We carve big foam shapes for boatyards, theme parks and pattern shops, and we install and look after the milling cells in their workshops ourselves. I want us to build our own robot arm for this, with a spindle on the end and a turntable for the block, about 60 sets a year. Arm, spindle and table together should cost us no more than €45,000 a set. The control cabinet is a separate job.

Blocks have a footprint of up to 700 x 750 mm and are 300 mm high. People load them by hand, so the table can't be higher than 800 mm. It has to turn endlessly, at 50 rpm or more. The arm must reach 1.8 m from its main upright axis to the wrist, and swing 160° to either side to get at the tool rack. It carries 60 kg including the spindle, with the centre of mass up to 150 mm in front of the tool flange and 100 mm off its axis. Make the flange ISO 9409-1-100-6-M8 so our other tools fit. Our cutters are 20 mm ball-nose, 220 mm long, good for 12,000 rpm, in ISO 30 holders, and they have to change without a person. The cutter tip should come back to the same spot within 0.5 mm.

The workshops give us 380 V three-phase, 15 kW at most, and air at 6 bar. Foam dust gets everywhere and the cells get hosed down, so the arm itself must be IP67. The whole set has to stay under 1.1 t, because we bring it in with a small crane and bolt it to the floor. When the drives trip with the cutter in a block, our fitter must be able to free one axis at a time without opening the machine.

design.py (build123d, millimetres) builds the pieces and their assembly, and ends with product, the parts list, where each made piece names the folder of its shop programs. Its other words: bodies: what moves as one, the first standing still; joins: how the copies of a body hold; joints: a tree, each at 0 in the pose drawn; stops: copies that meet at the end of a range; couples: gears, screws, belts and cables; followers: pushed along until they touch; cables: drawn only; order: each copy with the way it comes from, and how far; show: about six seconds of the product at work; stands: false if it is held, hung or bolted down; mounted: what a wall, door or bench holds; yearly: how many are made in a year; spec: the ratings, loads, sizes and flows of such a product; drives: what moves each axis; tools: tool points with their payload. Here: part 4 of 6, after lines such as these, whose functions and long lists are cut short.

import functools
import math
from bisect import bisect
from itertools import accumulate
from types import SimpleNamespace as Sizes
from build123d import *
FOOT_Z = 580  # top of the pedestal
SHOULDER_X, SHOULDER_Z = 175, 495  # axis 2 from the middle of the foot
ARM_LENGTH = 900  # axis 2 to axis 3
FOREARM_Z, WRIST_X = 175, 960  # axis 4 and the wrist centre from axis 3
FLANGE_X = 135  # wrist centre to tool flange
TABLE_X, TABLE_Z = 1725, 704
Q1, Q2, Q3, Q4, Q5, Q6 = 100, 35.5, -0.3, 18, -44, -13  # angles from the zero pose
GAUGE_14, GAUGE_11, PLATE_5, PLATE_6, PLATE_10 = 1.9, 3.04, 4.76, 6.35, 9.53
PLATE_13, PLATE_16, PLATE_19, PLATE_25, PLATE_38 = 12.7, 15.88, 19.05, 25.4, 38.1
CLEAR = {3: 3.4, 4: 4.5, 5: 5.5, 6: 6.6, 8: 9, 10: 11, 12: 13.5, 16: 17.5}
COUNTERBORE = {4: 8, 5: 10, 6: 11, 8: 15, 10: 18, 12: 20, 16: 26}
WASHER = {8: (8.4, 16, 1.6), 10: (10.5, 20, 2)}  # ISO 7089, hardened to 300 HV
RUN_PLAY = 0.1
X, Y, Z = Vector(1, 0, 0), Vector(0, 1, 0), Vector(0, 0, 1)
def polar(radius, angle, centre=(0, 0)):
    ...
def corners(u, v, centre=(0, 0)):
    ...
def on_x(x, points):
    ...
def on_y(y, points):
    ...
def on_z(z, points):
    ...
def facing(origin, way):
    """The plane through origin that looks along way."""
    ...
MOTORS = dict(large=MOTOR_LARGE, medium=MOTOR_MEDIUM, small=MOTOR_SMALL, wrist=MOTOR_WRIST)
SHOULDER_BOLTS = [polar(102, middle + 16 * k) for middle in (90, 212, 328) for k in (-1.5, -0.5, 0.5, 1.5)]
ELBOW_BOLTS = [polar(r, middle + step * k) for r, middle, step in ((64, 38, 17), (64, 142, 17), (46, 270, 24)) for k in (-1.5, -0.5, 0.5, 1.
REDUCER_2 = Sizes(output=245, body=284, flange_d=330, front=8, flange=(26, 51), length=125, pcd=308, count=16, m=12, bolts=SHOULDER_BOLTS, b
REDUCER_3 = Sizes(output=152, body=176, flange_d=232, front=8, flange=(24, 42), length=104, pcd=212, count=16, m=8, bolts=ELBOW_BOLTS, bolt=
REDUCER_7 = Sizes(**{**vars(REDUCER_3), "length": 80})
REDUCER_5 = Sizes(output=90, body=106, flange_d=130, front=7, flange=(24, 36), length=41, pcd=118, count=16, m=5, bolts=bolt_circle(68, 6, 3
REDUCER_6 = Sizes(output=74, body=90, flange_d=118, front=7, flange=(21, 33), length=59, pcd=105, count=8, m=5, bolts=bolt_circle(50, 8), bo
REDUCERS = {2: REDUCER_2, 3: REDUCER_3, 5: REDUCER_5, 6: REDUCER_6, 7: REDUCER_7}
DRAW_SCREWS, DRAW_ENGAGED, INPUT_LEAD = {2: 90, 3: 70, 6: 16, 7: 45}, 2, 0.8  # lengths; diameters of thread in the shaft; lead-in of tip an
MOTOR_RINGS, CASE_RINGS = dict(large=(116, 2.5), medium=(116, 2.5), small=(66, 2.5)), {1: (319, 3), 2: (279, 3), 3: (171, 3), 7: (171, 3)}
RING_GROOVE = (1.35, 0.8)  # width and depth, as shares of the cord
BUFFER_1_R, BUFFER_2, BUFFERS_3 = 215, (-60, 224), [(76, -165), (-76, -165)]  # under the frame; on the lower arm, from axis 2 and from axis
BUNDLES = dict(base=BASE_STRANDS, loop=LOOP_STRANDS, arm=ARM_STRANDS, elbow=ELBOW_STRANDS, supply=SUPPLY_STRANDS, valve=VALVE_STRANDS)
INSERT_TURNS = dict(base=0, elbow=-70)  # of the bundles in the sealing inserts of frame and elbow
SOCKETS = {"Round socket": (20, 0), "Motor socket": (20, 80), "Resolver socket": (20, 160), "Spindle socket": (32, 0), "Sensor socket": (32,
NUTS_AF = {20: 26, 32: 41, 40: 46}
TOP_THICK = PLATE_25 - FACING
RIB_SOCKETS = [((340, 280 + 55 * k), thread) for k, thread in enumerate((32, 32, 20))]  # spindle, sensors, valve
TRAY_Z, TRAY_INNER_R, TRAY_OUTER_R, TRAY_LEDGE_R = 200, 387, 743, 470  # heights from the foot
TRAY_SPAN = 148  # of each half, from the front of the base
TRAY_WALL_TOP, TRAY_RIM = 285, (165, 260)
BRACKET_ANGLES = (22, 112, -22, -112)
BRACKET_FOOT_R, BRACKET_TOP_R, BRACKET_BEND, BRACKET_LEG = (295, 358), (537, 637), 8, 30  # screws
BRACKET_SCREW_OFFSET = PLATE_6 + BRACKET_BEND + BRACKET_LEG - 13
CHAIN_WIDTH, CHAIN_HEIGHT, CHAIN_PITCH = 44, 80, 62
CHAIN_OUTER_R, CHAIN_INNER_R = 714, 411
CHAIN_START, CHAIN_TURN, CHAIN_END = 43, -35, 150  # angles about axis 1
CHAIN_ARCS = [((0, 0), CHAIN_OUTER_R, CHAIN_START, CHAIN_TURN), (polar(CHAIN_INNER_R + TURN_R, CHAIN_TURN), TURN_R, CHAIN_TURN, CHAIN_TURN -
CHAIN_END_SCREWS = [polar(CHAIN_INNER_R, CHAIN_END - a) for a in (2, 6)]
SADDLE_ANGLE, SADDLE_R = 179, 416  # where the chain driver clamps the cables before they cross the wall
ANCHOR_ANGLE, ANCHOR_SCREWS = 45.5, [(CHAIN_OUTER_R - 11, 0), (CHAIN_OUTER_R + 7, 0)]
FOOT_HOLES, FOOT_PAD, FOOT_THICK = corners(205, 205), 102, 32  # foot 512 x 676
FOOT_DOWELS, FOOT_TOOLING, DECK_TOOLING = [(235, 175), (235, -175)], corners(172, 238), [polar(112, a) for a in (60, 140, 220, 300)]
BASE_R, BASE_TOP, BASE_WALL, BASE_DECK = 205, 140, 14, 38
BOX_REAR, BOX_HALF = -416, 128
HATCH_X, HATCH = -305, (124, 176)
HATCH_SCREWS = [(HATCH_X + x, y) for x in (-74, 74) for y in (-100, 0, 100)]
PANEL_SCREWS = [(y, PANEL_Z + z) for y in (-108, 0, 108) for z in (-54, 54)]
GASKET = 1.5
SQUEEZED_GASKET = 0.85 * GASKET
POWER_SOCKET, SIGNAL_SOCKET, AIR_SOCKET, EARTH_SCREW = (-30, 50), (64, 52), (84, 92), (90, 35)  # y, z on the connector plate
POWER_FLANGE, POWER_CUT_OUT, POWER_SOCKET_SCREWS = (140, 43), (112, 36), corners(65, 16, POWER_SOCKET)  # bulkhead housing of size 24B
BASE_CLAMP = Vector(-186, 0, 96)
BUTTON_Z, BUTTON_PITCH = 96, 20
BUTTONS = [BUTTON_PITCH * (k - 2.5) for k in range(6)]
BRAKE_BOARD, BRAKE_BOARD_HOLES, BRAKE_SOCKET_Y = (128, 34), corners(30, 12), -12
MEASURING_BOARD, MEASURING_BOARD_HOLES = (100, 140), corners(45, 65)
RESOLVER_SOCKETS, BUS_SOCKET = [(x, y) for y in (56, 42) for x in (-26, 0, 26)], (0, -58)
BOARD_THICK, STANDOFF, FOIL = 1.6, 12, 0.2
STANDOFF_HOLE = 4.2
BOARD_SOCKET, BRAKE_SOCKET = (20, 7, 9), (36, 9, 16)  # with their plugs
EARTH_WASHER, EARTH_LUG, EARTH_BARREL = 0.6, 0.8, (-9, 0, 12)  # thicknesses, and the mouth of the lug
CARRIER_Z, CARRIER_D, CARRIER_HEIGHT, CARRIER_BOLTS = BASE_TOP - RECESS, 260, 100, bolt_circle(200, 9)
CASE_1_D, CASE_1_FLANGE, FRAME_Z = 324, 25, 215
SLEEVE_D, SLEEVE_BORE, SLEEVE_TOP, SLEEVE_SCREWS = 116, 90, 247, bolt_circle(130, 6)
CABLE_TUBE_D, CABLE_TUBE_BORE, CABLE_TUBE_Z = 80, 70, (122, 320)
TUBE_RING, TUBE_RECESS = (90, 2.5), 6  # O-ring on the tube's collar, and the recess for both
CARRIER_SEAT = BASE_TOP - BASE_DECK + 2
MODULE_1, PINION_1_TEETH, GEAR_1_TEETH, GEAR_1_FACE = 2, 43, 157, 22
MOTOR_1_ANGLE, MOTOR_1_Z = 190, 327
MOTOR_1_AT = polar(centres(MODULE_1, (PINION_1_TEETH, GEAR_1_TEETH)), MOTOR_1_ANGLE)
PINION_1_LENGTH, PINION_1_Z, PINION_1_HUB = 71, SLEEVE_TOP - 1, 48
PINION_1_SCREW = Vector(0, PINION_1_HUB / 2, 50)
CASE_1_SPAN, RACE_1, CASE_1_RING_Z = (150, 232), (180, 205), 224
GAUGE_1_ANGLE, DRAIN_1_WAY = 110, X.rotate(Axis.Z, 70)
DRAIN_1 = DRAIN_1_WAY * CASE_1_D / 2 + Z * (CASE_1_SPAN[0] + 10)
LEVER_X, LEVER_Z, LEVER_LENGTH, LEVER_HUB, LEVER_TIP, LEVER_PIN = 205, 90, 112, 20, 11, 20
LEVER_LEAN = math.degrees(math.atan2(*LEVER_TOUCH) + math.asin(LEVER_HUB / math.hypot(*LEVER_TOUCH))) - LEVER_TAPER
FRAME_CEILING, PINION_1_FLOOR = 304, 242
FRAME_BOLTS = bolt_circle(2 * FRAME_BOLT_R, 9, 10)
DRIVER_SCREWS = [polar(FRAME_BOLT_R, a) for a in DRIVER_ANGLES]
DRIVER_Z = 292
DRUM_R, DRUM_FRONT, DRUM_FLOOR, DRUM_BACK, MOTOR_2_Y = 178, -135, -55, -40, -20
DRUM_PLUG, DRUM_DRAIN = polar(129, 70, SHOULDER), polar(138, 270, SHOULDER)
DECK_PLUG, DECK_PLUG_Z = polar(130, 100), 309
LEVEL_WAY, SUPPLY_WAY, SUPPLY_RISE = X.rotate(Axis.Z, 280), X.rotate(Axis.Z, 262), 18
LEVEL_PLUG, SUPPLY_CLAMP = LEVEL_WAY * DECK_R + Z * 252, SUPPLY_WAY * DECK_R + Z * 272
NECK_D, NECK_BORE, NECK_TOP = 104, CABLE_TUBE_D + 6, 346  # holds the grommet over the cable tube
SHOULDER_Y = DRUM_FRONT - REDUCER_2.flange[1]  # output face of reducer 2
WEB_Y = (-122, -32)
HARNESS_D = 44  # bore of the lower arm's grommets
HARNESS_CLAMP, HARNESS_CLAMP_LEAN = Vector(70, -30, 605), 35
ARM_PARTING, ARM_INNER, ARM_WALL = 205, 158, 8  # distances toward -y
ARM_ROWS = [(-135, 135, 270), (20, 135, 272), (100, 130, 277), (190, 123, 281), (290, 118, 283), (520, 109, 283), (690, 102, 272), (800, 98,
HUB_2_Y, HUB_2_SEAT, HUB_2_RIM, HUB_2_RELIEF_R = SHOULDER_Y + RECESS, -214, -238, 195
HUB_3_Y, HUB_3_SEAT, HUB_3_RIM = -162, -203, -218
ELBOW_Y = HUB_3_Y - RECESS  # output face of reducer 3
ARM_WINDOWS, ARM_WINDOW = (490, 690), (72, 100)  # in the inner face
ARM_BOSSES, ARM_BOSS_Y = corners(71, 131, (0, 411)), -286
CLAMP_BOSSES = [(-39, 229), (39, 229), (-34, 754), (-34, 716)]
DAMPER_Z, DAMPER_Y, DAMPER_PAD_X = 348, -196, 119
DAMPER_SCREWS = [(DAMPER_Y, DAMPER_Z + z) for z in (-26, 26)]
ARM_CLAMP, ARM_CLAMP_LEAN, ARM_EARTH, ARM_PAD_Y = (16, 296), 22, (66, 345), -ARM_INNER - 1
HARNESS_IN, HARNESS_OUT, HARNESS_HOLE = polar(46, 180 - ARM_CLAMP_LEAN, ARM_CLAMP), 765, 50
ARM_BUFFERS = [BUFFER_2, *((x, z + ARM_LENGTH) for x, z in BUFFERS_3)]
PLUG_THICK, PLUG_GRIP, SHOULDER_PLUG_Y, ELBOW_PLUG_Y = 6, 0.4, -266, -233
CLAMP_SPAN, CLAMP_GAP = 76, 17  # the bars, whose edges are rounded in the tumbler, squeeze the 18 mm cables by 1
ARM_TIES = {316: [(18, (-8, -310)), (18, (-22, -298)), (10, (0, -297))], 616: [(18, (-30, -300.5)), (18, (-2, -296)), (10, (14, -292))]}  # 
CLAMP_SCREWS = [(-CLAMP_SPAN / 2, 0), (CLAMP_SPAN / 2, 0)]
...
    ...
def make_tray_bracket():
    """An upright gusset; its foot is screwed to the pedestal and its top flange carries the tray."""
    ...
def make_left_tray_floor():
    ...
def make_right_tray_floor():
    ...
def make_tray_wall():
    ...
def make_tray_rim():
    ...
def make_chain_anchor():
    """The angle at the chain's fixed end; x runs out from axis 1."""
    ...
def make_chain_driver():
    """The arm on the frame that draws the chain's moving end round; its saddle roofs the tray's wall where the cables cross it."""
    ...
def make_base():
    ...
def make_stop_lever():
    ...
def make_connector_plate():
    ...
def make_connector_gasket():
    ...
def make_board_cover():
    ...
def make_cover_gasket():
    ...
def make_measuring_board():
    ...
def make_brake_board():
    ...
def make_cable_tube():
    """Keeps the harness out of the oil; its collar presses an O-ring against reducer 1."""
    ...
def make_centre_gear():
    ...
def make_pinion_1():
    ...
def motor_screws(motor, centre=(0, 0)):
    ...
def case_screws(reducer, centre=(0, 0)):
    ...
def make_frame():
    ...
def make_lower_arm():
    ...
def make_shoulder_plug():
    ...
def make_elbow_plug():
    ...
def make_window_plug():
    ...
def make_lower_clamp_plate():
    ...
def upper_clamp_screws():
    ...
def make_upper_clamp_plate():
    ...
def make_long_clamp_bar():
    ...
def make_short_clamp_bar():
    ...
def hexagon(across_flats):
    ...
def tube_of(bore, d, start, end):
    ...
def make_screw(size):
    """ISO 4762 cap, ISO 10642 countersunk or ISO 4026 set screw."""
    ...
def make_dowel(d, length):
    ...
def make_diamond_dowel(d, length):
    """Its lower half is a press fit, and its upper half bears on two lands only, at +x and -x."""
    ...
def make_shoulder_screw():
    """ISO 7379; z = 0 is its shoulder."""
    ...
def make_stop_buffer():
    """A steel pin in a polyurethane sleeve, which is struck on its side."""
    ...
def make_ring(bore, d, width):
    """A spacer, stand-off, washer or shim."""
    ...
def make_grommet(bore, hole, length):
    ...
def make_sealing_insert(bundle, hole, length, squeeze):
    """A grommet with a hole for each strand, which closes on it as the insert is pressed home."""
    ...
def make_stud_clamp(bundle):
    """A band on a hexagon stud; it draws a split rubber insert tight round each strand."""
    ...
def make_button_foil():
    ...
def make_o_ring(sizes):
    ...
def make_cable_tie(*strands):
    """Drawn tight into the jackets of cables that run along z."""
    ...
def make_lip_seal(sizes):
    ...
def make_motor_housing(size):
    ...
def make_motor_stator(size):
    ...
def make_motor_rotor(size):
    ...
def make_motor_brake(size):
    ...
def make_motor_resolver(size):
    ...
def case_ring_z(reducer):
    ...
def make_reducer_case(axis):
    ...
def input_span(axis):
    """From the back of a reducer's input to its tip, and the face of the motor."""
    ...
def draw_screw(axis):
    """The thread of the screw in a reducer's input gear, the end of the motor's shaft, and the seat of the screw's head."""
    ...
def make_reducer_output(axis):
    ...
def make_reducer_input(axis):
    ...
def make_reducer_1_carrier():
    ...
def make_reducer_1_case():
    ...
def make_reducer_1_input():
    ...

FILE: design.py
@piece
def make_belt():
    def loop(grow):
        small, large = (r + grow for r in PULLEY_R)
        a = math.degrees(math.acos((large - small) / MOTOR_5_X))
        big, little = [polar(large, t) for t in (-a, 0, a)], [polar(small, t, (MOTOR_5_X, 0)) for t in (a, 180, -a)]
        return Wire([Edge.make_three_point_arc(*big), Edge.make_line(big[2], little[0]), Edge.make_three_point_arc(*little), Edge.make_line(little[2], big[0])])

    with BuildPart() as belt:
        add(prism(Face(loop(1.7), [loop(0)]), Z * BELT_WIDTH))
    return belt.part


@piece
def make_key():
    with BuildPart() as key:
        add(prism(at_x(LAYSHAFT_SEAT_D / 2 - 3, oblong(LAYSHAFT_KEY, 12, 2.45, (0, sum(FAST_GEAR_X) / 2 - 0.5))), X * LAYSHAFT_KEY))
    return key.part


def chain_stations(pitch):
    """Places along the chain, each with the direction across it."""
    stations = []
    for centre, r, start, end in CHAIN_ARCS:
        count = round(math.radians(abs(end - start)) * r / pitch)
        stations += [(polar(r, a := start + (end - start) * (k + 0.5) / count, centre), a) for k in range(count)]
    return stations


@piece
def make_chain():
    """Link chain on its side, with a lug at its fixed end."""
    band = lambda half: [Pos(*centre) * sector(r - half, r + half, *sorted((start, end))) for centre, r, start, end in CHAIN_ARCS]
    half = CHAIN_WIDTH / 2
    with BuildPart() as chain:
        add([prism(face, Z * CHAIN_HEIGHT) for face in band(half)])
        cut(*(prism(at_z(8, face), Z * (CHAIN_HEIGHT - 16)) for face in band(half - 5)))
        # a window between each two cross bars, and the seam between each two links
        places = [Pos(*p) * Rot(0, 0, a) for p, a in chain_stations(CHAIN_PITCH)]
        cut(*(place * slab((-30, 30), (-17, 17), (14, CHAIN_HEIGHT - 14)) for place in places), *(place * slab((-30, 30), (-1, 1), (CHAIN_HEIGHT - 3, CHAIN_HEIGHT)) for place in places))
        add(prism(at_z(PLATE_5, sector(CHAIN_OUTER_R - 19, CHAIN_OUTER_R + 16, CHAIN_START - 0.2, ANCHOR_ANGLE + 1)), Z * 5))
        cut(*(rod(CLEAR[5], 0, 12, (*polar(r, ANCHOR_ANGLE), 0)) for r, _ in ANCHOR_SCREWS))
    return chain.part


@piece
def make_chain_end():
    """The bracket at the chain's moving end."""
    with BuildPart() as bracket:
        add(prism(at_z(CHAIN_HEIGHT + RUN_PLAY, sector(CHAIN_INNER_R - 20, CHAIN_INNER_R + 20, CHAIN_END - 8, CHAIN_END)), Z * (DRIVER_Z - TRAY_Z - CHAIN_HEIGHT - RUN_PLAY)))
        cut(*(rod(6, CHAIN_HEIGHT, DRIVER_Z - TRAY_Z, (*p, 0)) for p in CHAIN_END_SCREWS))
    return bracket.part


@piece
def make_damper():
    with BuildPart() as damper:
        add(lofted([oblong(42, 90, 8), at_z(16, oblong(32, 72, 10))]))
        cut(*(rod(CLEAR[6], 0, 6, (0, z - DAMPER_Z, 0)).fuse(rod(COUNTERBORE[6], 6, 16, (0, z - DAMPER_Z, 0))) for _, z in DAMPER_SCREWS))
    return damper.part


@piece
def make_power_socket():
    """Bulkhead housing of size 24B, with its screws on 130 x 32."""
    width, height = (side - 2 for side in POWER_CUT_OUT)
    with BuildPart() as socket:
        add([prism(oblong(*POWER_FLANGE, 2), Z * 5), prism(at_z(-14, oblong(width, height, 3)), Z * 42)])
        cut(prism(at_z(12, oblong(width - 6, height - 6, 2)), Z * 20), *(rod(CLEAR[4], 0, 5, (y - POWER_SOCKET[0], z - POWER_SOCKET[1], 0)) for y, z in POWER_SOCKET_SCREWS))
    return socket.part


@piece
def make_round_socket(thread, key):
    r = thread / 2
    with BuildPart() as socket:
        add(spun([(0, -16), (r, -16), (r, 0), (r + 4, 0), (r + 4, 4), (r + 1.5, 4), (r + 1.5, 22), (r - 1, 22), (r - 1, 8), (0, 8)]))
        add(slab((r - 3, r), (-1.2, 1.2), (7, 20)).rotate(Axis.Z, key))
    return socket.part


@piece
def make_panel_button():
    """Sunk in its collar, so that it isn't pressed by chance."""
    with BuildPart() as button:
        add(spun([(0, -16), (10, -16), (10, 0), (14, 0), (14, 12), (10, 12), (10, 4), (9, 4), (9, 8), (0, 8)]))
    return button.part


@piece
def make_coupling():
    with BuildPart() as coupling:
        add(prism(oblong(*COUPLING[:2], 3, COUPLING_AT), Z * COUPLING[2]))
        cut(*(rod(CLEAR[3], 0, COUPLING[2], (*p, 0)) for p in COUPLING_SCREWS))
    return coupling.part


@piece
def make_wrist_connector():
    """With its plugs: the harness and the leads of motor 5 at -x, those of motor 6 at +x."""
    length, width, height = CONNECTOR
    with BuildPart() as block:
        add([prism(oblong(length, width, 2, (CONNECTOR_X, 0)), Z * height), prism(oblong(12, width + 22, 3, (CONNECTOR_X, 0)), Z * 4)])
        cut(*(rod(CLEAR[4], 0, 4, (*p, 0)) for p in CONNECTOR_SCREWS))
    return block.part


@piece
def make_air_inlet():
    with BuildPart() as inlet:
        add([tube_of(9, 20, -16, 18), prism(hexagon(24).cut(disc(10)).faces()[0], Z * 7)])
    return inlet.part


@piece
def make_lock_nut(thread):
    with BuildPart() as nut:
        add(prism(hexagon(NUTS_AF[thread]), Z * 6))
        cut(rod(thread, 0, 6))
    return nut.part


@piece
def make_anchor_nut():
    with BuildPart() as nut:  # ISO 7040 M5
        add([prism(hexagon(8), Z * 4.7), rod(7.5, 4.7, 6.2, end_d=6.4)])
        cut(rod(5, 0, 6.2))
    return nut.part


@piece
def make_button():
    with BuildPart() as button:
        add([slab((-6.2, 6.2), (-6.2, 6.2), (0, 6)), rod(12, 6, STANDOFF - 0.1)])
    return button.part


@piece
def make_board_socket(size):
    length, width, height = size
    with BuildPart() as socket:
        add(slab((-length / 2, length / 2), (-width / 2, width / 2), (0, height)))
        cut(slab((-2, 2), (width / 2 - 1, width / 2), (3, height)))
    return socket.part


@piece
def make_earth_lug():
    x, y, top = EARTH_BARREL
    with BuildPart() as lug:
        add([tube_of(5.3, 10, 0, EARTH_LUG), slab((x, -4), (-2.4, 2.4), (0, EARTH_LUG)), rod(5, 0, top, (x, y, 0))])
    return lug.part


@piece
def make_valve():
    (x, z), (width, length, thick) = VALVE_AT, VALVE
    with BuildPart() as valve:
        add(prism(oblong(width, length, 2, VALVE_AT), Z * thick))
        add([rod(20, width / 2, width / 2 + 26, (x, z + 8, thick / 2), X), rod(12, width / 2, width / 2 + 14, (x, z - 18, thick / 2), X)])
        cut(*(rod(CLEAR[3], 0, thick, (*p, 0)) for p in VALVE_SCREWS), *(rod(4.5, thick - 3, thick, (x + u, z + v, 0)) for u, v in VALVE_HOLES))
    return valve.part


@piece
def make_valve_coil():
    (x, z), (width, length, thick) = VALVE_AT, VALVE
    with BuildPart() as coil:
        add([prism(at_z(2, oblong(42, 46, 4, (x - 3, z + length / 2 + 23))), Z * thick), prism(at_z(3, oblong(40, 32, 4, (x + 36, z + length / 2 + 26))), Z * (thick - 3))])
    return coil.part


@piece
def make_air_fitting():
    with BuildPart() as fitting:
        add([rod(22, -38, 0, AIR_INLET, Y), rod(18, 0, 20, AIR_INLET - Y * 26, X)])
    return fitting.part


@piece
def make_hose_gland():
    with BuildPart() as gland:
        add(spun([(GLAND_BORE / 2, -GLAND_LENGTH), (GLAND_THREAD / 2, -GLAND_LENGTH), (GLAND_THREAD / 2, 0), (25, 0), (25, 8), (22, 9), (22, 13), (26, 15), (26, 50), (25, 52), (23, 52), (23, 16), (GLAND_BORE / 2, 16)]))
    return gland.part


def spindle_section(front, half, radius):
    return outline([(ADAPTER_THICK, -half, 3), (front, -half, radius), (front, half, radius), (ADAPTER_THICK, half, 3)])


@piece
def make_spindle_housing():
    low, high = SPINDLE_Z
    with BuildPart() as housing:
        add(prism(at_z(low, spindle_section(SPINDLE_FRONT, SPINDLE_HALF, 16)), Z * (high - low)))
        add(spun([(0, low), (66, low), (66, SPINDLE_NOSE_Z + 16), (52, SPINDLE_NOSE_Z), (0, SPINDLE_NOSE_Z)], SPINDLE_AXIS))
        add(prism(at_x(SPINDLE_FRONT, oblong(112, SPINDLE_BOX[1][1] - SPINDLE_BOX[1][0], 6, (0, sum(SPINDLE_BOX[1]) / 2))), X * (SPINDLE_BOX[0][1] - SPINDLE_FRONT)))
        add([rod(23, 0, 20, (*p, SPINDLE_BOX[1][1])) for p in SPINDLE_PLUGS])
        # cooling ducts, mounting holes, room for the motor
        cut(*(rod(20, low, high, (*p, 0)) for p in corners(50, 56, (SPINDLE_X, 0))))
        cut(*(rod(8, 0, 17, p, X) for p in on_x(ADAPTER_THICK, SPINDLE_SCREWS)))
        cut(rod(8.02, 0, 11, (ADAPTER_THICK, *SPINDLE_DOWELS[0]), X), prism(at_x(ADAPTER_THICK, oblong(8.02, 12, 4, SPINDLE_DOWELS[1])), X * 11))
        r = (SPINDLE_SHAFT_D + RUN_PLAY) / 2
        cut(spun([(0, SPINDLE_NOSE_Z), (r, SPINDLE_NOSE_Z), (r, -170), (58, -170), (58, 30), (r, 30), (r, high), (0, high)], SPINDLE_AXIS))
    return housing.part


@piece
def make_spindle_hood():
    with BuildPart() as hood:
        add(prism(at_z(SPINDLE_Z[1], spindle_section(SPINDLE_FRONT - 8, SPINDLE_HALF - 2, 16)), Z * (HOOD_TOP - SPINDLE_Z[1])))
        chamfer(hood.faces().sort_by(Axis.Z)[-1].edges(), 2.5)
        cut(rod(112, SPINDLE_Z[1], HOOD_TOP - 5, SPINDLE_AXIS))
        cut(*(prism(at_z(HOOD_TOP - 6, Pos(SPINDLE_X, 0) * arc_slot(r, 6, a + 14, a + 76)), Z * 7) for r in (28, 39, 50) for a in range(0, 360, 90)))
        cut(*(rod(6, 0, 12, p, X) for p in on_x(ADAPTER_THICK, HOSE_BRACKET_SCREWS)))
        add(slab((SPINDLE_FRONT - 9, SPINDLE_FRONT + 34), (16, 52), (105, 170)))
    return hood.part


@piece
def make_spindle_stator():
    with BuildPart() as stator:
        add(tube_of(71, 116, -150, 10).translate(SPINDLE_AXIS))
    return stator.part


def iso30_taper(play):
    """The taper with its pull stud, from the gauge line."""
    top = ISO30_GAUGE - ISO30_LENGTH * 7 / 24
    return [(ISO30_GAUGE / 2, GAUGE_Z), (top / 2, GAUGE_Z + ISO30_LENGTH), (6 + play, GAUGE_Z + ISO30_LENGTH), (6 + play, GAUGE_Z + ISO30_LENGTH + 24), (0, GAUGE_Z + ISO30_LENGTH + 24)]


def drive_keys(play):
    return [slab((17 - play, 26), (-8 - play, 8 + play), (GAUGE_Z - 9 - play, GAUGE_Z)).rotate(Axis.Z, a).translate(SPINDLE_AXIS) for a in (0, 180)]


@piece
def make_spindle_shaft():
    r, gap = SPINDLE_SHAFT_D / 2, RUN_PLAY / 2
    with BuildPart() as shaft:
        add(spun([*iso30_taper(0), (0, 130), (20, 130), (20, 80), (r, 80), (r, 30 - gap), (35, 30 - gap), (35, gap - 170), (r, gap - 170), (r, GAUGE_Z)], SPINDLE_AXIS))
        add(drive_keys(0))
        add([slab((-2, 2), (10, 52), (100, 126)).rotate(Axis.Z, a).translate(SPINDLE_AXIS) for a in range(0, 360, 45)])
    return shaft.part


@piece
def make_tool_holder():
    neck = GAUGE_Z - 2
    with BuildPart() as holder:
        add(spun([*iso30_taper(0), (0, -290), (11, -290), *COLLET_CONE[::-1], (COLLET_THREAD / 2, COLLET_CONE[0][1]), (COLLET_THREAD / 2, neck - 18), (25, neck - 18), (25, neck - 12), (22, neck - 9), (25, neck - 6),
                  (25, neck), (ISO30_GAUGE / 2, neck)], SPINDLE_AXIS))
        cut(*drive_keys(0.05))
    return holder.part


@piece
def make_collet():
    """ER32; the nut drives it into its cone, and its slits close on the shank."""
    grip, face = CUTTER_D / 2 - 0.01, NUT_Z[0] + 6
    with BuildPart() as collet:
        add(spun([(grip, face), (COLLET_CONE[0][0], face), *COLLET_CONE, (grip, COLLET_CONE[1][1])], SPINDLE_AXIS))
        cut(*(slab((0, 18), (-0.4, 0.4), (face, face + 30)).rotate(Axis.Z, a).translate(SPINDLE_AXIS) for a in range(0, 360, 60)))
    return collet.part


@piece
def make_collet_nut():
    low, high = NUT_Z
    with BuildPart() as nut:
        add(spun([(CUTTER_D / 2 + 1, low), (ER32_NUT / 2 - 3, low), (ER32_NUT / 2, low + 3), (ER32_NUT / 2, high), (COLLET_THREAD / 2, high), (COLLET_THREAD / 2, low + 6), (CUTTER_D / 2 + 1, low + 6)], SPINDLE_AXIS))
        cut(*(slab((22.5, 26), (-3, 3), (low, low + 12)).rotate(Axis.Z, a).translate(SPINDLE_AXIS) for a in range(0, 360, 60)))
    return nut.part


@piece
def make_cutter():
    r = CUTTER_D / 2
    with BuildPart() as cutter:
        with BuildSketch(Plane(SPINDLE_AXIS, X, -Y)):
            add(outline([(0, TIP_Z), (r, TIP_Z, r - 0.5), (r, TIP_Z + CUTTER_LENGTH), (0, TIP_Z + CUTTER_LENGTH)]))
        revolve(axis=Axis(SPINDLE_AXIS, Z))
        cut(*(slab((2, r + 1), (0, r + 1), (TIP_Z - 1, TIP_Z + 130)).rotate(Axis.Z, a).translate(SPINDLE_AXIS) for a in (0, 180)))
    return cutter.part

@piece
def make_t_nut():
    """DIN 508 M8 for a 10 slot; z = 0 bears under the slot's lips."""
    with BuildPart() as nut:
        add([slab((-7.5, 7.5), (-7.5, 7.5), (-6, 0)), slab((-7.5, 7.5), (-4.85, 4.85), (0, 6))])
        cut(rod(8, -6, 6))
    return nut.part


@piece
def make_foam_block():
    """A seat, part carved."""
    left, right = BLOCK_X

    def across(y, *heights):
        stations = (left, left + 90, left + 200, left + 350, right - 200, right - 120, right)
        tops = (heights[0], heights[1], heights[2] + 3, heights[2], heights[2] + 3, heights[3], heights[4])
        top = Edge.make_spline([Vector(x, y, z) for x, z in zip(stations, tops)])
        return Wire([top, *Wire.make_polygon([(right, y, tops[-1]), (right, y, 0), (left, y, 0), (left, y, tops[0])], close=False).edges()])

    with BuildPart() as block:
        add(Solid.make_loft([across(*row) for row in BLOCK_ROWS]))
        add(slab((left + 0.5, right - 0.5), (BLOCK_ROWS[-1][0] - 1, BLOCK_BACK[0]), (0, BLOCK_BACK[1])))
    return block.part


# ================================================================ where the links stand
AT_FLOOR = Rot(0, 0, -Q1)
AT_FRAME = Pos(0, 0, FOOT_Z)
AT_BASE = AT_FRAME * AT_FLOOR
AT_ARM = AT_FRAME * Pos(SHOULDER_X, 0, SHOULDER_Z) * Rot(0, Q2, 0)
AT_ELBOW = AT_ARM * Pos(0, 0, ARM_LENGTH) * Rot(0, Q3, 0)
AT_TUBE = AT_ELBOW * Pos(0, 0, FOREARM_Z) * Rot(Q4, 0, 0)
AT_FORK = AT_TUBE * Pos(WRIST_X, 0, 0)
AT_TILT = AT_FORK * Rot(0, Q5, 0)
AT_HAND = AT_TILT * Rot(Q6, 0, 0)
AT_FLANGE = AT_HAND * Pos(FLANGE_X, 0, 0)
AT_TABLE = Pos(TABLE_X, 0, TABLE_Z)
AT_STAND = Pos(TABLE_X, 0, 0)


def seat(origin, way, turn=0.0):
    """Stands a piece on origin with its z along way."""
    return facing(origin, way).location * Rot(0, 0, turn)


def point(place, *at):
    return (place * Pos(*at)).position


def heading(place, way):
    return point(place, way) - place.position


def meshed(turn, teeth, toward, other_teeth):
    """The turn that lets a gear mesh with one that is turned so, and lies toward it."""
    return toward + 180 + 180 / other_teeth - (turn - toward) * teeth / other_teeth


PINION_1_TURN = meshed(0, GEAR_1_TEETH, MOTOR_1_ANGLE, PINION_1_TEETH)
LAYSHAFT_TURN = meshed(Q4, SLOW_TEETH[1], LAYSHAFT_ANGLE, SLOW_TEETH[0])
ROTOR_4_TURN = meshed(LAYSHAFT_TURN, FAST_TEETH[1], MOTOR_4_ANGLE, FAST_TEETH[0])
AT_MOTOR = {1: AT_FRAME * seat((*MOTOR_1_AT, MOTOR_1_Z), -Z, 180), 2: AT_FRAME * seat((SHOULDER_X, MOTOR_2_Y, SHOULDER_Z), -Y, 90),
            3: AT_ELBOW * seat((0, MOTOR_3_Y, 0), -Y), 7: AT_TABLE * Pos(0, 0, REDUCER_7_Z + input_span(7)[2]),
            4: AT_ELBOW * seat((ELBOW_FRONT, *MOTOR_4_AT), X),
            5: AT_FORK * seat((MOTOR_5_X, MOTOR_5_Y, 0), Y, -90), 6: AT_TILT * seat((REDUCER_6_X - REDUCER_6.length, 0, 0), X, 90)}
AT_ROTOR = {**AT_MOTOR, 1: AT_MOTOR[1] * Rot(0, 0, 180 - PINION_1_TURN), 4: AT_MOTOR[4] * Rot(0, 0, ROTOR_4_TURN)}
AT_CASE = {2: AT_FRAME * seat((SHOULDER_X, SHOULDER_Y, SHOULDER_Z), -Y), 3: AT_ELBOW * seat((0, ELBOW_Y, 0), -Y), 7: AT_TABLE * Pos(0, 0, REDUCER_7_Z),
           5: AT_FORK * seat((0, REDUCER_5_Y, 0), -Y), 6: AT_TILT * seat((REDUCER_6_X, 0, 0), X)}
AT_OUTPUT = {2: AT_ARM * seat((0, SHOULDER_Y, 0), -Y), 3: AT_ARM * seat((0, ELBOW_Y, ARM_LENGTH), -Y), 7: AT_CASE[7],
             5: AT_TILT * seat((0, REDUCER_5_Y, 0), -Y), 6: AT_HAND * seat((REDUCER_6_X, 0, 0), X)}
AT_INPUT = {**AT_CASE, 2: AT_CASE[2] * Rot(0, 0, 90), 6: AT_CASE[6] * Rot(0, 0, 90)}
# Two diamond dowels stand back to back in the gear plate, their lands square to the line to the round dowel.
NOSE_DOWEL_LINE = Vector(0, *NOSE_DOWELS[1]) - Vector(0, *NOSE_DOWELS[0])
AT_NOSE_DIAMONDS = [AT_ELBOW * Plane((ELBOW_FRONT + GEAR_PLATE / 2, *NOSE_DOWELS[1]), X.cross(NOSE_DOWEL_LINE), way).location for way in (X, -X)]
AT_LAYSHAFT = AT_ELBOW * seat((0, *LAYSHAFT_AT), X, LAYSHAFT_TURN)
AT_ROLLERS = [AT_ELBOW * seat((NOSE_REAR, *LAYSHAFT_AT), -X), AT_ELBOW * seat((GEAR_ROOM_FRONT, *LAYSHAFT_AT), X)]
AT_BUSHES = [AT_ELBOW * seat((x, *BUSH_AT), X * way, way * (LAYSHAFT_ANGLE + 90)) for x, way in ((NOSE_REAR - BEARING_NJ202[2], 1), (GEAR_ROOM_FRONT + BEARING_NJ202[2], -1))]
AT_SHAFT = AT_TUBE * seat((0, 0, 0), X)
AT_NOSE = AT_ELBOW * seat((0, 0, FOREARM_Z), X)
AT_PANEL = AT_BASE * seat((BOX_REAR - SQUEEZED_GASKET - PLATE_5, 0, 0), X)
AT_HATCH = AT_BASE * Pos(0, 0, BASE_TOP + SQUEEZED_GASKET)
AT_EARTHS = [AT_PANEL * Pos(*EARTH_SCREW, PLATE_5 + EARTH_WASHER), AT_ARM * seat((ARM_EARTH[0], ARM_PAD_Y + EARTH_WASHER, ARM_EARTH[1]), Y, -90)]
AT_BRAKE_BOARD = AT_PANEL * seat((0, BUTTON_Z, STANDOFF + BOARD_THICK), -Z)
AT_MEASURING_BOARD = AT_HATCH * seat((HATCH_X, 0, GAUGE_11 - STANDOFF), -Z)
AT_CLAMPS = AT_ARM * seat((0, ARM_BOSS_Y, 0), -Y)
CLAMP_POSTS = [(x, LOWER_CLAMP_AT[1]) for x, _ in CLAMP_SCREWS] + upper_clamp_screws()
AT_VALVE_PLATE = AT_ELBOW * seat((0, VALVE_PLATE_Y, 0), -Y)
AT_VALVE = AT_VALVE_PLATE * Pos(0, 0, GAUGE_11)
AT_HOSE_BRACKET = AT_FLANGE * seat((ADAPTER_THICK - PLATE_6, 0, 0), X)
AT_GLANDS = [AT_VALVE_PLATE * flange_planes(*VALVE_PLATE[-2:], GAUGE_11, 4, GLAND_LEG)[0][2].location * seat((GLAND_HEIGHT, math.dist(*VALVE_PLATE[-2:]) / 2, 0), -Z),
             AT_HOSE_BRACKET * flange_planes(*HOSE_BRACKET_EDGE, PLATE_6, HOSE_BRACKET_BEND, HOSE_BRACKET_LEGS)[1][2].location * seat((HOSE_BRACKET_GLAND, HOSE_BRACKET_EDGE[0][0], 0), -Z)]
AT_PANELS = [AT_STAND * Rot(0, 0, 90 * k) * Pos(0, -POST_FOOT, PLATE_13) * Rot(90 - STAND_LEAN, 0, 0) * Pos(0, 0, -PLATE_5 / 2) for k in range(4)]
AT_RIBS = [AT_FLOOR * Rot(0, 0, 90 * k) * seat((0, PLATE_10 / 2, PLATE_16), -Y) for k in range(4)]
# what is held in a wall by a lock nut: place, thread, wall
BULKHEADS = {"Air inlet": (AT_PANEL * seat((*AIR_SOCKET, 0), -Z), 20, PLATE_5), "Round socket": (AT_PANEL * seat((*SIGNAL_SOCKET, 0), -Z), 20, PLATE_5),
             **{name: (AT_PANELS[2] * Pos(*p, PLATE_5), 20, PLATE_5) for name, p in zip(("Motor socket", "Resolver socket", "Table brake button"), STAND_SOCKETS)},
             **{name: (AT_RIBS[2] * seat((*p, 0), -Z), thread, PLATE_10) for name, (p, thread) in zip(("Spindle socket", "Sensor socket", "Valve socket"), RIB_SOCKETS)}}
AT_MOTOR_5_PLATE = AT_FORK * seat((MOTOR_5_X, MOTOR_5_Y, 0), Y)
AT_PULLEYS = [AT_MOTOR[5] * Pos(0, 0, PULLEY_Y - MOTOR_5_Y), AT_FORK * seat((0, PULLEY_Y, 0), Y)]
AT_PINION_1 = AT_FRAME * seat((*MOTOR_1_AT, PINION_1_Z), Z, PINION_1_TURN)
AT_ANCHOR = AT_FRAME * seat((0, 0, TRAY_Z), Z, ANCHOR_ANGLE)
AT_SADDLE = AT_FRAME * seat((*polar(SADDLE_R, SADDLE_ANGLE), DRIVER_Z + PLATE_6), Z, SADDLE_ANGLE)
AT_LEVER = AT_BASE * seat((LEVER_X + (LEVER_PIN - PLATE_19) / 2, 0, LEVER_Z), X, -LEVER_LEAN)
AT_BUFFERS = [AT_FRAME * seat((-BUFFER_1_R, 0, FRAME_Z), -Z), *(AT_ARM * seat(p, Y) for p in on_y(ARM_PAD_Y, ARM_BUFFERS))]
AT_STUDS = dict(base=AT_BASE * seat(BASE_CLAMP, -Z), loop=AT_FRAME * seat(HARNESS_CLAMP, Y, HARNESS_CLAMP_LEAN - 90), arm=AT_ARM * seat((ARM_CLAMP[0], ARM_PAD_Y, ARM_CLAMP[1]), Y, 180 + ARM_CLAMP_LEAN),
                supply=AT_FRAME * Plane(SUPPLY_CLAMP, Z.cross(SUPPLY_WAY), SUPPLY_WAY).location * Rot(0, 0, SUPPLY_RISE))
AT_ARM_GROMMETS = [AT_ARM * seat((HARNESS_IN[0], -ARM_INNER, HARNESS_IN[1]), Y), AT_ARM * seat((between(ARM_ROWS, HARNESS_OUT - HARNESS_HOLE / 2)[1], -ARM_PARTING, HARNESS_OUT), X)]
AT_NECK = AT_FRAME * seat((0, 0, NECK_TOP), Z, INSERT_TURNS["base"])
AT_ENTRY = AT_ELBOW * seat(HARNESS_ENTRY + ENTRY_WAY * 6, ENTRY_WAY, INSERT_TURNS["elbow"])
AT_CONNECTOR = AT_FORK * seat((0, -FORK_HALF, 0), -Y)
# ties round the spindle's supply: body, bundle, place with z along the cables
TIES = {"Frame cable tie": ("frame", "supply", AT_FRAME * Plane((56, -290, 321), (-2, -2, 2), (5, -1, 4)).location),
        "Loop cable tie": ("lower arm", "supply", AT_ARM * Plane((102, -270, ARM_LENGTH - 58), (-1, 0, 2), (8, 2, 4)).location),
        "Elbow cable tie": ("elbow", "valve", AT_ELBOW * Plane((118, -184, 110), (-2, -7, 0), (-7, 2, 6)).location),
        "Plate cable tie": ("elbow", "valve", AT_ELBOW * Plane((-74, -132, 218), (4, -4, 1), (-1, 0, 4)).location)}
AT_TRUNNION = AT_FORK * seat((0, TRUNNION_Y, 0), Y)

# ================================================================ screws: size, body, frame, seats, and the way they are drawn out
# Cap screws are class 12.9. All but the two earth screws and those of the block's plate are set with threadlocker, which also seals the through threads.
# On aluminium they are tightened to 4, 7, 22 and 40 N m for M5, M6, M8 and M10, which keeps the seats under 150 MPa in castings and 240 in plate.
MOTOR_SIZE = {1: "large", 2: "large", 3: "medium", 7: "medium", 4: "small", 5: "wrist", 6: "wrist"}
MOTOR_BODY = {1: "frame", 2: "frame", 3: "elbow", 7: "base", 4: "elbow", 5: "forearm", 6: "tilt"}
MOTOR_SCREW = dict(large="ISO4762 M10x35", medium="ISO4762 M8x25", small="ISO4762 M5x20", wrist="ISO4762 M4x12")
SCREWS = {
    "foot": ("ISO4762 M16x55", "base", AT_BASE, on_z(FOOT_THICK, FOOT_HOLES), Z),
    "tray brackets": ("ISO4762 M8x20", "base", AT_BASE, on_z(PLATE_6, bracket_screws(BRACKET_FOOT_R)), Z),
    "tray": ("ISO10642 M4x10", "base", AT_BASE, on_z(TRAY_Z, bracket_screws(BRACKET_TOP_R)), Z),
    "chain anchor": ("ISO4762 M5x20", "base", AT_ANCHOR, on_z(PLATE_5 + 5, ANCHOR_SCREWS), Z),
    "chain driver": ("ISO4762 M6x16", "frame", AT_FRAME, on_z(DRIVER_Z + PLATE_6, DRIVER_SCREWS + CHAIN_END_SCREWS), Z),
    "saddle": ("ISO4762 M5x30", "frame", AT_SADDLE, on_z(CLAMP_GAP + PLATE_6, CLAMP_SCREWS), Z),
    "connector plate": ("ISO4762 M5x12", "base", AT_PANEL, on_z(0, PANEL_SCREWS), -Z),
    "power socket": ("ISO4762 M4x10", "base", AT_PANEL, on_z(-5, POWER_SOCKET_SCREWS), -Z),
    "earth": ("ISO4762 M5x8", "base", AT_EARTHS[0], [Z * EARTH_LUG], Z),
    "arm earth": ("ISO4762 M5x8", "lower arm", AT_EARTHS[1], [Z * EARTH_LUG], Z),
    "board cover": ("ISO4762 M5x12", "base", AT_HATCH, on_z(GAUGE_11, HATCH_SCREWS), Z),
    "brake board": ("ISO4762 M3x8", "base", AT_BRAKE_BOARD, on_z(0, BRAKE_BOARD_HOLES), -Z),
    "measuring board": ("ISO4762 M3x8", "base", AT_MEASURING_BOARD, on_z(BOARD_THICK, MEASURING_BOARD_HOLES), Z),
    "carrier": ("ISO4762 M16x55", "base", AT_BASE, on_z(CARRIER_SEAT, CARRIER_BOLTS), -Z),
    "centre gear": ("ISO4762 M8x20", "centre gear", AT_FRAME, on_z(SLEEVE_TOP + 12, SLEEVE_SCREWS), Z),
    "pinion": ("ISO4026 M8x10", "rotor 1", AT_PINION_1, [PINION_1_SCREW], Y),
    "frame": ("ISO4762 M12x45", "frame", AT_FRAME, on_z(FRAME_Z - CASE_1_FLANGE, FRAME_BOLTS), -Z),
    "deck plug": ("ISO4026 M12x12", "frame", AT_FRAME, on_z(DECK_PLUG_Z, [DECK_PLUG]), Z),
    "level plug": ("ISO4026 M12x12", "frame", AT_FRAME, [LEVEL_PLUG], LEVEL_WAY),
    "drain 1": ("ISO4026 M12x12", "frame", AT_FRAME, [DRAIN_1], DRAIN_1_WAY),
    "drum plugs": ("ISO4026 M12x12", "frame", AT_FRAME, on_y(DRUM_BACK, [DRUM_PLUG]) + on_y(WEB_Y[1], [DRUM_DRAIN]), Y),
    **{f"cup plugs {n}": ("ISO4026 M8x10", MOTOR_BODY[n], AT_CASE[n], on_z(input_span(n)[2], CUP_PLUGS), -Z) for n in (3, 7)},
    "reducer 2": ("ISO4762 M12x45", "frame", AT_CASE[2], on_z(-REDUCER_2.flange[0], case_screws(REDUCER_2)), Z),
    "shoulder hub": ("ISO4762 M16x55", "lower arm", AT_ARM, on_y(HUB_2_SEAT, SHOULDER_BOLTS), -Y),
    "elbow hub": ("ISO4762 M10x55", "lower arm", AT_ARM * Pos(0, 0, ARM_LENGTH), on_y(HUB_3_SEAT, ELBOW_BOLTS), -Y),
    "damper": ("ISO4762 M6x16", "lower arm", AT_ARM, on_x(DAMPER_PAD_X + 6, DAMPER_SCREWS), X),
    "clamp plates": ("ISO4762 M6x16", "lower arm", AT_CLAMPS, on_z(PLATE_6, CLAMP_BOSSES), Z),
    "clamp bars": ("ISO4762 M5x30", "lower arm", AT_CLAMPS, on_z(2 * PLATE_6 + CLAMP_GAP, CLAMP_POSTS), Z),
    "reducer 3": ("ISO4762 M8x45", "elbow", AT_CASE[3], on_z(-REDUCER_3.flange[0], case_screws(REDUCER_3)), Z),
    "dome": ("ISO4762 M6x25", "elbow", AT_ELBOW, on_y(BARREL_FAR + SQUEEZED_GASKET + COVER_SEAT, DOME_SCREWS), Y),
    "rear cover": ("ISO4762 M6x20", "elbow", AT_ELBOW, on_x(ELBOW_REAR - SQUEEZED_GASKET - 8, REAR_COVER_SCREWS), -X),
    "nose": ("ISO4762 M8x70", "elbow", AT_ELBOW, on_x(NOSE_SEAT, NOSE_SCREWS), X),
    "nose plugs": ("ISO4026 M10x10", "elbow", AT_ELBOW, on_x(GEAR_CASE_FRONT, NOSE_PLUGS), X),
    "valve plate": ("ISO4762 M8x16", "elbow", AT_VALVE_PLATE, on_z(GAUGE_11, VALVE_PLATE_SCREWS), Z),
    "lamp": ("ISO4762 M5x12", "elbow", AT_ELBOW, on_x(GEAR_CASE_FRONT + LAMP_FOOT, [LAMP_SCREW]), X),
    "valve": ("ISO4762 M3x30", "elbow", AT_VALVE, on_z(VALVE[2], VALVE_SCREWS + COUPLING_SCREWS), Z),
    "shaft": ("ISO4762 M8x35", "forearm", AT_TUBE, on_x(SHAFT_FLANGE_X, SHAFT_SCREWS), -X),
    "forearm gear": ("ISO4762 M6x30", "forearm", AT_TUBE, on_x(GEAR_4_SEAT, GEAR_4_CIRCLE), -X),
    "wrist": ("ISO4762 M10x45", "forearm", AT_TUBE, on_x(TUBE_FRONT - WRIST_SEAT, WRIST_SCREWS), -X),
    "reducer 5": ("ISO4762 M5x20", "forearm", AT_CASE[5], on_z(-REDUCER_5.flange[1], case_screws(REDUCER_5)), -Z),
    "motor 5 plate": ("ISO4762 M5x16", "forearm", AT_MOTOR_5_PLATE, on_z(PLATE_6, MOTOR_5_SCREWS), Z),
    "small pulley": ("ISO4026 M4x8", "rotor 5", AT_PULLEYS[0], [Vector(-PULLEY_BORES[0] / 2 - 8, 0, PULLEY_WIDTH / 2)], -X),
    "large pulley": ("ISO4026 M4x8", "input 5", AT_PULLEYS[1], [Vector(-PULLEY_BORES[1] / 2 - 8, 0, PULLEY_WIDTH / 2)], -X),
    "trunnion": ("ISO4762 M6x20", "forearm", AT_TRUNNION, on_z(-TRUNNION_FLANGE, TRUNNION_SCREWS), -Z),
    "wrist connector": ("ISO4762 M4x12", "forearm", AT_CONNECTOR, on_z(4, CONNECTOR_SCREWS), Z),
    "far cover": ("ISO4762 M5x20", "forearm", AT_FORK, on_y(FORK_HALF + SQUEEZED_GASKET + WRIST_COVER_SEAT, WRIST_COVER_SCREWS), Y),
    "near cover": ("ISO4762 M5x20", "forearm", AT_FORK, on_y(-FORK_HALF - SQUEEZED_GASKET - WRIST_COVER_SEAT, WRIST_COVER_SCREWS), -Y),
    "tilt": ("ISO4762 M8x45", "tilt", AT_OUTPUT[5], on_z(REDUCER_5_BOLT_SEAT, REDUCER_5.bolts), -Z),
    "reducer 6": ("ISO4762 M5x20", "tilt", AT_CASE[6], on_z(-REDUCER_6.flange[0], case_screws(REDUCER_6)), Z),
    "tool flange": ("ISO4762 M6x16", "hand", AT_HAND, on_x(TOOL_FLANGE_SEAT, REDUCER_6.bolts), X),
    "adapter": ("ISO4762 M8x40", "hand", AT_FLANGE, on_x(ADAPTER_SEAT, ISO_SCREWS), X),
    "spindle": ("ISO4762 M8x45", "hand", AT_FLANGE, on_x(SPINDLE_SEAT, SPINDLE_SCREWS), -X),
    "hose bracket": ("ISO4762 M6x16", "hand", AT_HOSE_BRACKET, on_z(0, HOSE_BRACKET_SCREWS), -Z),
    "reducer 7": ("ISO4762 M8x45", "base", AT_CASE[7], on_z(-REDUCER_7.flange[0], case_screws(REDUCER_7)), Z),
    "door": ("ISO4762 M4x8", "base", AT_PANELS[2], on_z(PLATE_5 + GAUGE_11, DOOR_SCREWS), Z),
    "table hub": ("ISO4762 M10x25", "table", AT_TABLE, on_z(HUB_SEAT - PLATE_38, ELBOW_BOLTS), Z),
    "table": ("ISO4762 M12x45", "table", AT_TABLE, on_z(TABLE_SEAT, TABLE_SCREWS), Z),
    "carrier plate": ("ISO10642 M8x20", "table", AT_TABLE, on_z(PLATE_6, CARRIER_SCREWS), Z),
    **{f"motor {n}": (MOTOR_SCREW[size], MOTOR_BODY[n], AT_MOTOR[n], on_z(-MOTORS[size].flange, motor_screws(MOTORS[size])), -Z) for n, size in MOTOR_SIZE.items()},
    **{f"input gear {n}": (f"ISO4762 M{draw_screw(n)[0]}x{length}", f"rotor {n}", AT_INPUT[n], [Z * draw_screw(n)[2]], Z) for n, length in DRAW_SCREWS.items()},
}
WASHED = {"nose": 8, "wrist": 10, "adapter": 8, "spindle": 8}  # joints with washers


def screws(size):
    """Every copy of that size."""
    lift = lambda joint: WASHER[WASHED[joint]][2] if joint in WASHED else 0
    return [frame * seat(p + way * lift(joint), way) * make_screw(size) for joint, (s, _, frame, seats, way) in SCREWS.items() if s == size for p in seats]


def washers(m):
    return [frame * seat(p, way) * make_ring(*WASHER[m]) for joint, (_, _, frame, seats, way) in SCREWS.items() if WASHED.get(joint) == m for p in seats]


def washer_copies(joint):
    m = WASHED[joint]
    owners = [j for j, (*_, seats, _) in SCREWS.items() if WASHED.get(j) == m for _ in seats]
    return [f"Washer M{m}-{k}" for k, owner in enumerate(owners, 1) if owner == joint]


def socket(name):
    return BULKHEADS[name][0] * make_round_socket(*SOCKETS[name])


def lock_nuts(thread):
    return [place * Pos(0, 0, -wall - 6) * make_lock_nut(thread) for place, t, wall in BULKHEADS.values() if t == thread]


def tie(name):
    _, bundle, place = TIES[name]
    return place * make_cable_tie(*BUNDLES[bundle].values())


def screw_name(size):
    norm, thread = size.split()
    return {"ISO4762": "Cap screw", "ISO10642": "Countersunk screw", "ISO4026": "Set screw"}[norm] + " " + thread


def screw_copies(joint):
    """The names of the screws of one joint."""
    size, earlier = SCREWS[joint][0], list(SCREWS)[: list(SCREWS).index(joint)]
    first = sum(len(SCREWS[j][3]) for j in earlier if SCREWS[j][0] == size)
    return [f"{screw_name(size)}-{first + k + 1}" for k in range(len(SCREWS[joint][3]))]


def motor_ring(n):
    sizes = MOTOR_RINGS[MOTOR_SIZE[n]]
    return AT_MOTOR[n] * Pos(0, 0, (0.5 - RING_GROOVE[1]) * sizes[1]) * make_o_ring(sizes)


def motors(size, places=AT_MOTOR):
    return [places[n] for n, s in MOTOR_SIZE.items() if s == size]


if __name__ == "__main__":
    assembly = Compound(children=[
        AT_FLOOR * make_floor_plate(),  # Floor plate-1
        AT_FLOOR * Pos(0, 0, PLATE_16) * Rot(0, 0, 135) * make_column(),  # Column-1
        *[AT_RIBS[k] * make_pedestal_rib() for k in (0, 1, 3)],  # Pedestal rib
        AT_RIBS[2] * make_socket_rib(),  # Socket rib-1
        AT_BASE * Pos(0, 0, -TOP_THICK) * make_top_plate(),  # Top plate-1

        AT_BASE * Pos(0, 0, -TOP_THICK - PLATE_10) * make_bottom_cover(),  # Bottom cover-1
        AT_BASE * Pos(*FOOT_DOWELS[0], -15) * make_dowel(12, 30),  # Foot dowel-1
        AT_BASE * Pos(*FOOT_DOWELS[1], -15) * make_diamond_dowel(12, 30),  # Diamond dowel-1
        *[AT_BASE * Rot(0, 0, a) * seat((0, BRACKET_SCREW_OFFSET, 0), -Y) * make_tray_bracket() for a in BRACKET_ANGLES],  # Tray bracket
        AT_BASE * Pos(0, 0, TRAY_Z - GAUGE_11) * make_left_tray_floor(),  # Left tray floor-1
        AT_BASE * Pos(0, 0, TRAY_Z - GAUGE_11) * make_right_tray_floor(),  # Right tray floor-1
        *[AT_BASE * seat((0, 0, TRAY_Z - GAUGE_11), Z, a) * make_tray_wall() for a in (0, 180)],  # Tray wall
        *[AT_BASE * seat((0, 0, TRAY_RIM[0]), Z, a) * make_tray_rim() for a in (0, -TRAY_SPAN)],  # Tray rim
        AT_ANCHOR * make_chain_anchor(),  # Chain anchor-1
        *[AT_ANCHOR * seat((*p, -GAUGE_11), -Z) * make_anchor_nut() for p in ANCHOR_SCREWS],  # Anchor nut
        AT_FRAME * Pos(0, 0, TRAY_Z) * make_chain(),  # Cable chain-1
        AT_FRAME * Pos(0, 0, TRAY_Z) * make_chain_end(),  # Chain end-1
        AT_FRAME * Pos(0, 0, DRIVER_Z) * make_chain_driver(),  # Chain driver-1
        AT_BASE * make_base(),  # Base-1
        AT_LEVER * make_stop_lever(),  # Stop lever-1
        AT_BASE * seat((LEVER_X, 0, LEVER_Z), X) * make_shoulder_screw(),  # Shoulder screw-1
        *[place * make_stop_buffer() for place in AT_BUFFERS],  # Stop buffer
        AT_BASE * seat((BOX_REAR - GASKET, 0, 0), X) * make_connector_gasket(),  # Connector gasket-1
        AT_PANEL * make_connector_plate(),  # Connector plate-1
        AT_PANEL * make_button_foil(),  # Button foil-1
        AT_PANEL * seat((*POWER_SOCKET, 0), -Z) * make_power_socket(),  # Power socket-1
        BULKHEADS["Air inlet"][0] * make_air_inlet(),  # Air inlet-1
        socket("Round socket"),  # Round socket-1
        socket("Motor socket"),  # Motor socket-1
        socket("Resolver socket"),  # Resolver socket-1
        socket("Spindle socket"),  # Spindle socket-1
        socket("Sensor socket"),  # Sensor socket-1
        socket("Valve socket"),  # Valve socket-1
        BULKHEADS["Table brake button"][0] * make_panel_button(),  # Table brake button-1
        *lock_nuts(20),  # Socket nut
        *lock_nuts(32),  # Large socket nut
        *[AT_PANEL * Pos(y, BUTTON_Z + z, 0) * make_ring(3, STANDOFF_HOLE, STANDOFF) for y, z in BRAKE_BOARD_HOLES],  # Stand-off
        *[AT_HATCH * seat((HATCH_X + x, y, GAUGE_11), -Z) * make_ring(3, STANDOFF_HOLE, STANDOFF) for x, y in MEASURING_BOARD_HOLES],  # Stand-off
        *[place * Pos(0, 0, -EARTH_WASHER) * make_ring(5.3, 10, EARTH_WASHER) for place in AT_EARTHS],  # Lock washer
        *[place * make_earth_lug() for place in AT_EARTHS],  # Earth lug
        AT_BRAKE_BOARD * make_brake_board(),  # Brake board-1
        *[AT_BRAKE_BOARD * Pos(x, 0, BOARD_THICK) * make_button() for x in BUTTONS],  # Brake button
        AT_BASE * Pos(0, 0, BASE_TOP) * make_cover_gasket(),  # Cover gasket-1
        AT_HATCH * make_board_cover(),  # Board cover-1
        AT_MEASURING_BOARD * make_measuring_board(),  # Measuring board-1
        *[AT_MEASURING_BOARD * Pos(*p, BOARD_THICK) * make_board_socket(BOARD_SOCKET) for p in (*RESOLVER_SOCKETS, BUS_SOCKET)],  # Board socket
        AT_BRAKE_BOARD * seat((0, BRAKE_SOCKET_Y, 0), -Z) * make_board_socket(BRAKE_SOCKET),  # Brake socket-1
        AT_BASE * make_cable_tube(),  # Cable tube-1
        AT_BASE * Pos(0, 0, CARRIER_Z - RING_GROOVE[1] * TUBE_RING[1] / 2) * make_o_ring(TUBE_RING),  # Tube O-ring-1
        AT_BASE * seat((0, 0, CABLE_TUBE_Z[0]), -Z) * make_grommet(CABLE_TUBE_BORE - 14, CABLE_TUBE_BORE - 1, 20),  # Base grommet-1
        AT_BASE * make_reducer_1_carrier(),  # Reducer 1 carrier-1
        AT_FRAME * make_reducer_1_case(),  # Reducer 1 case-1
        AT_FRAME * make_reducer_1_input(),  # Reducer 1 input-1
        AT_FRAME * Pos(0, 0, SLEEVE_TOP) * make_centre_gear(),  # Centre gear-1
        AT_PINION_1 * make_pinion_1(),  # Axis 1 pinion-1
        AT_FRAME * make_frame(),  # Frame-1
        AT_FRAME * Pos(0, 0, FRAME_CEILING) * make_lip_seal(SEAL_TUBE),  # Cable tube seal-1
        AT_NECK * make_sealing_insert("base", NECK_BORE, 20, 2.4),  # Frame grommet-1
        AT_STUDS["base"] * make_stud_clamp("base"),  # Base clamp-1
        AT_STUDS["loop"] * make_stud_clamp("loop"),  # Harness clamp-1
        AT_STUDS["arm"] * make_stud_clamp("arm"),  # Arm clamp-1
        AT_STUDS["supply"] * make_stud_clamp("supply"),  # Supply clamp-1
        *[place * make_motor_housing("large") for place in motors("large")],  # Large motor
        *[place * make_motor_stator("large") for place in motors("large")],  # Large motor stator
        *[place * make_motor_rotor("large") for place in motors("large", AT_ROTOR)],  # Large motor rotor
        *[place * make_motor_brake("large") for place in motors("large")],  # Large motor brake
        *[place * make_motor_resolver("large") for place in motors("large")],  # Large motor resolver
        *[place * make_motor_housing("medium") for place in motors("medium")],  # Medium motor
        *[place * make_motor_stator("medium") for place in motors("medium")],  # Medium motor stator
        *[place * make_motor_rotor("medium") for place in motors("medium", AT_ROTOR)],  # Medium motor rotor
        *[place * make_motor_brake("medium") for place in motors("medium")],  # Medium motor brake
        *[place * make_motor_resolver("medium") for place in motors("medium")],  # Medium motor resolver
        *[place * make_motor_housing("small") for place in motors("small")],  # Small motor
        *[place * make_motor_stator("small") for place in motors("small")],  # Small motor stator
        *[place * make_motor_rotor("small") for place in motors("small", AT_ROTOR)],  # Small motor rotor
        *[place * make_motor_brake("small") for place in motors("small")],  # Small motor brake
        *[place * make_motor_resolver("small") for place in motors("small")],  # Small motor resolver
        *[place * make_motor_housing("wrist") for place in motors("wrist")],  # Wrist motor
        *[place * make_motor_stator("wrist") for place in motors("wrist")],  # Wrist motor stator
        *[place * make_motor_rotor("wrist") for place in motors("wrist", AT_ROTOR)],  # Wrist motor rotor
        *[place * make_motor_brake("wrist") for place in motors("wrist")],  # Wrist motor brake
        *[place * make_motor_resolver("wrist") for place in motors("wrist")],  # Wrist motor resolver
        AT_CASE[2] * make_reducer_case(2),  # Reducer 2 case-1
        AT_OUTPUT[2] * make_reducer_output(2),  # Reducer 2 output-1
        AT_INPUT[2] * make_reducer_input(2),  # Reducer 2 input-1
        AT_CASE[3] * make_reducer_case(3),  # Reducer 3 case-1
        AT_OUTPUT[3] * make_reducer_output(3),  # Reducer 3 output-1
        AT_INPUT[3] * make_reducer_input(3),  # Reducer 3 input-1
        AT_CASE[5] * make_reducer_case(5),  # Reducer 5 case-1
        AT_OUTPUT[5] * make_reducer_output(5),  # Reducer 5 output-1
        AT_INPUT[5] * make_reducer_input(5),  # Reducer 5 input-1
        AT_CASE[6] * make_reducer_case(6),  # Reducer 6 case-1
        AT_OUTPUT[6] * make_reducer_output(6),  # Reducer 6 output-1
        AT_INPUT[6] * make_reducer_input(6),  # Reducer 6 input-1
        AT_CASE[7] * make_reducer_case(7),  # Reducer 7 case-1
        AT_OUTPUT[7] * make_reducer_output(7),  # Reducer 7 output-1
        AT_INPUT[7] * make_reducer_input(7),  # Reducer 7 input-1
        *[motor_ring(n) for n in (1, 2, 3, 7)],  # Motor O-ring
        motor_ring(4),  # Small motor O-ring-1
        AT_FRAME * Pos(0, 0, CASE_1_RING_Z) * make_o_ring(CASE_RINGS[1]),  # Base O-ring-1
        AT_CASE[2] * Pos(0, 0, case_ring_z(REDUCER_2)) * make_o_ring(CASE_RINGS[2]),  # Shoulder O-ring-1
        *[AT_CASE[n] * Pos(0, 0, case_ring_z(REDUCERS[n])) * make_o_ring(CASE_RINGS[n]) for n in (3, 7)],  # Adapter O-ring
        AT_ARM * make_lower_arm(),  # Lower arm-1
        AT_ARM * seat((0, SHOULDER_PLUG_Y, 0), -Y) * make_shoulder_plug(),  # Shoulder plug-1
        AT_ARM * seat((0, ELBOW_PLUG_Y, 0), -Y) * make_elbow_plug(),  # Elbow plug-1
        *[AT_ARM * seat((0, -ARM_INNER, z), -Y) * make_window_plug() for z in ARM_WINDOWS],  # Window plug
        *[place * make_grommet(HARNESS_D, HARNESS_HOLE, 16) for place in AT_ARM_GROMMETS],  # Arm grommet
        AT_ARM * seat((DAMPER_PAD_X, DAMPER_Y, DAMPER_Z), X) * make_damper(),  # Damper-1
        AT_CLAMPS * make_lower_clamp_plate(),  # Lower clamp plate-1
        AT_CLAMPS * make_upper_clamp_plate(),  # Upper clamp plate-1
        *[AT_CLAMPS * Pos(*p, PLATE_6) * make_ring(5.3, 10, CLAMP_GAP) for p in CLAMP_POSTS],  # Clamp spacer
        *[AT_SADDLE * Pos(*p) * make_ring(5.3, 10, CLAMP_GAP) for p in CLAMP_SCREWS],  # Clamp spacer
        AT_CLAMPS * Pos(*LOWER_CLAMP_AT, PLATE_6 + CLAMP_GAP) * make_long_clamp_bar(),  # Long clamp bar-1
        AT_SADDLE * Pos(0, 0, CLAMP_GAP) * make_long_clamp_bar(),  # Long clamp bar-2
        AT_CLAMPS * seat((*UPPER_CLAMP_AT, PLATE_6 + CLAMP_GAP), Z, UPPER_CLAMP_TURN) * make_short_clamp_bar(),  # Short clamp bar-1
        AT_ARM * Pos(0, 0, min(ARM_TIES)) * make_cable_tie(*ARM_TIES[min(ARM_TIES)]),  # Lower cable tie-1
        AT_ARM * Pos(0, 0, max(ARM_TIES)) * make_cable_tie(*ARM_TIES[max(ARM_TIES)]),  # Upper cable tie-1
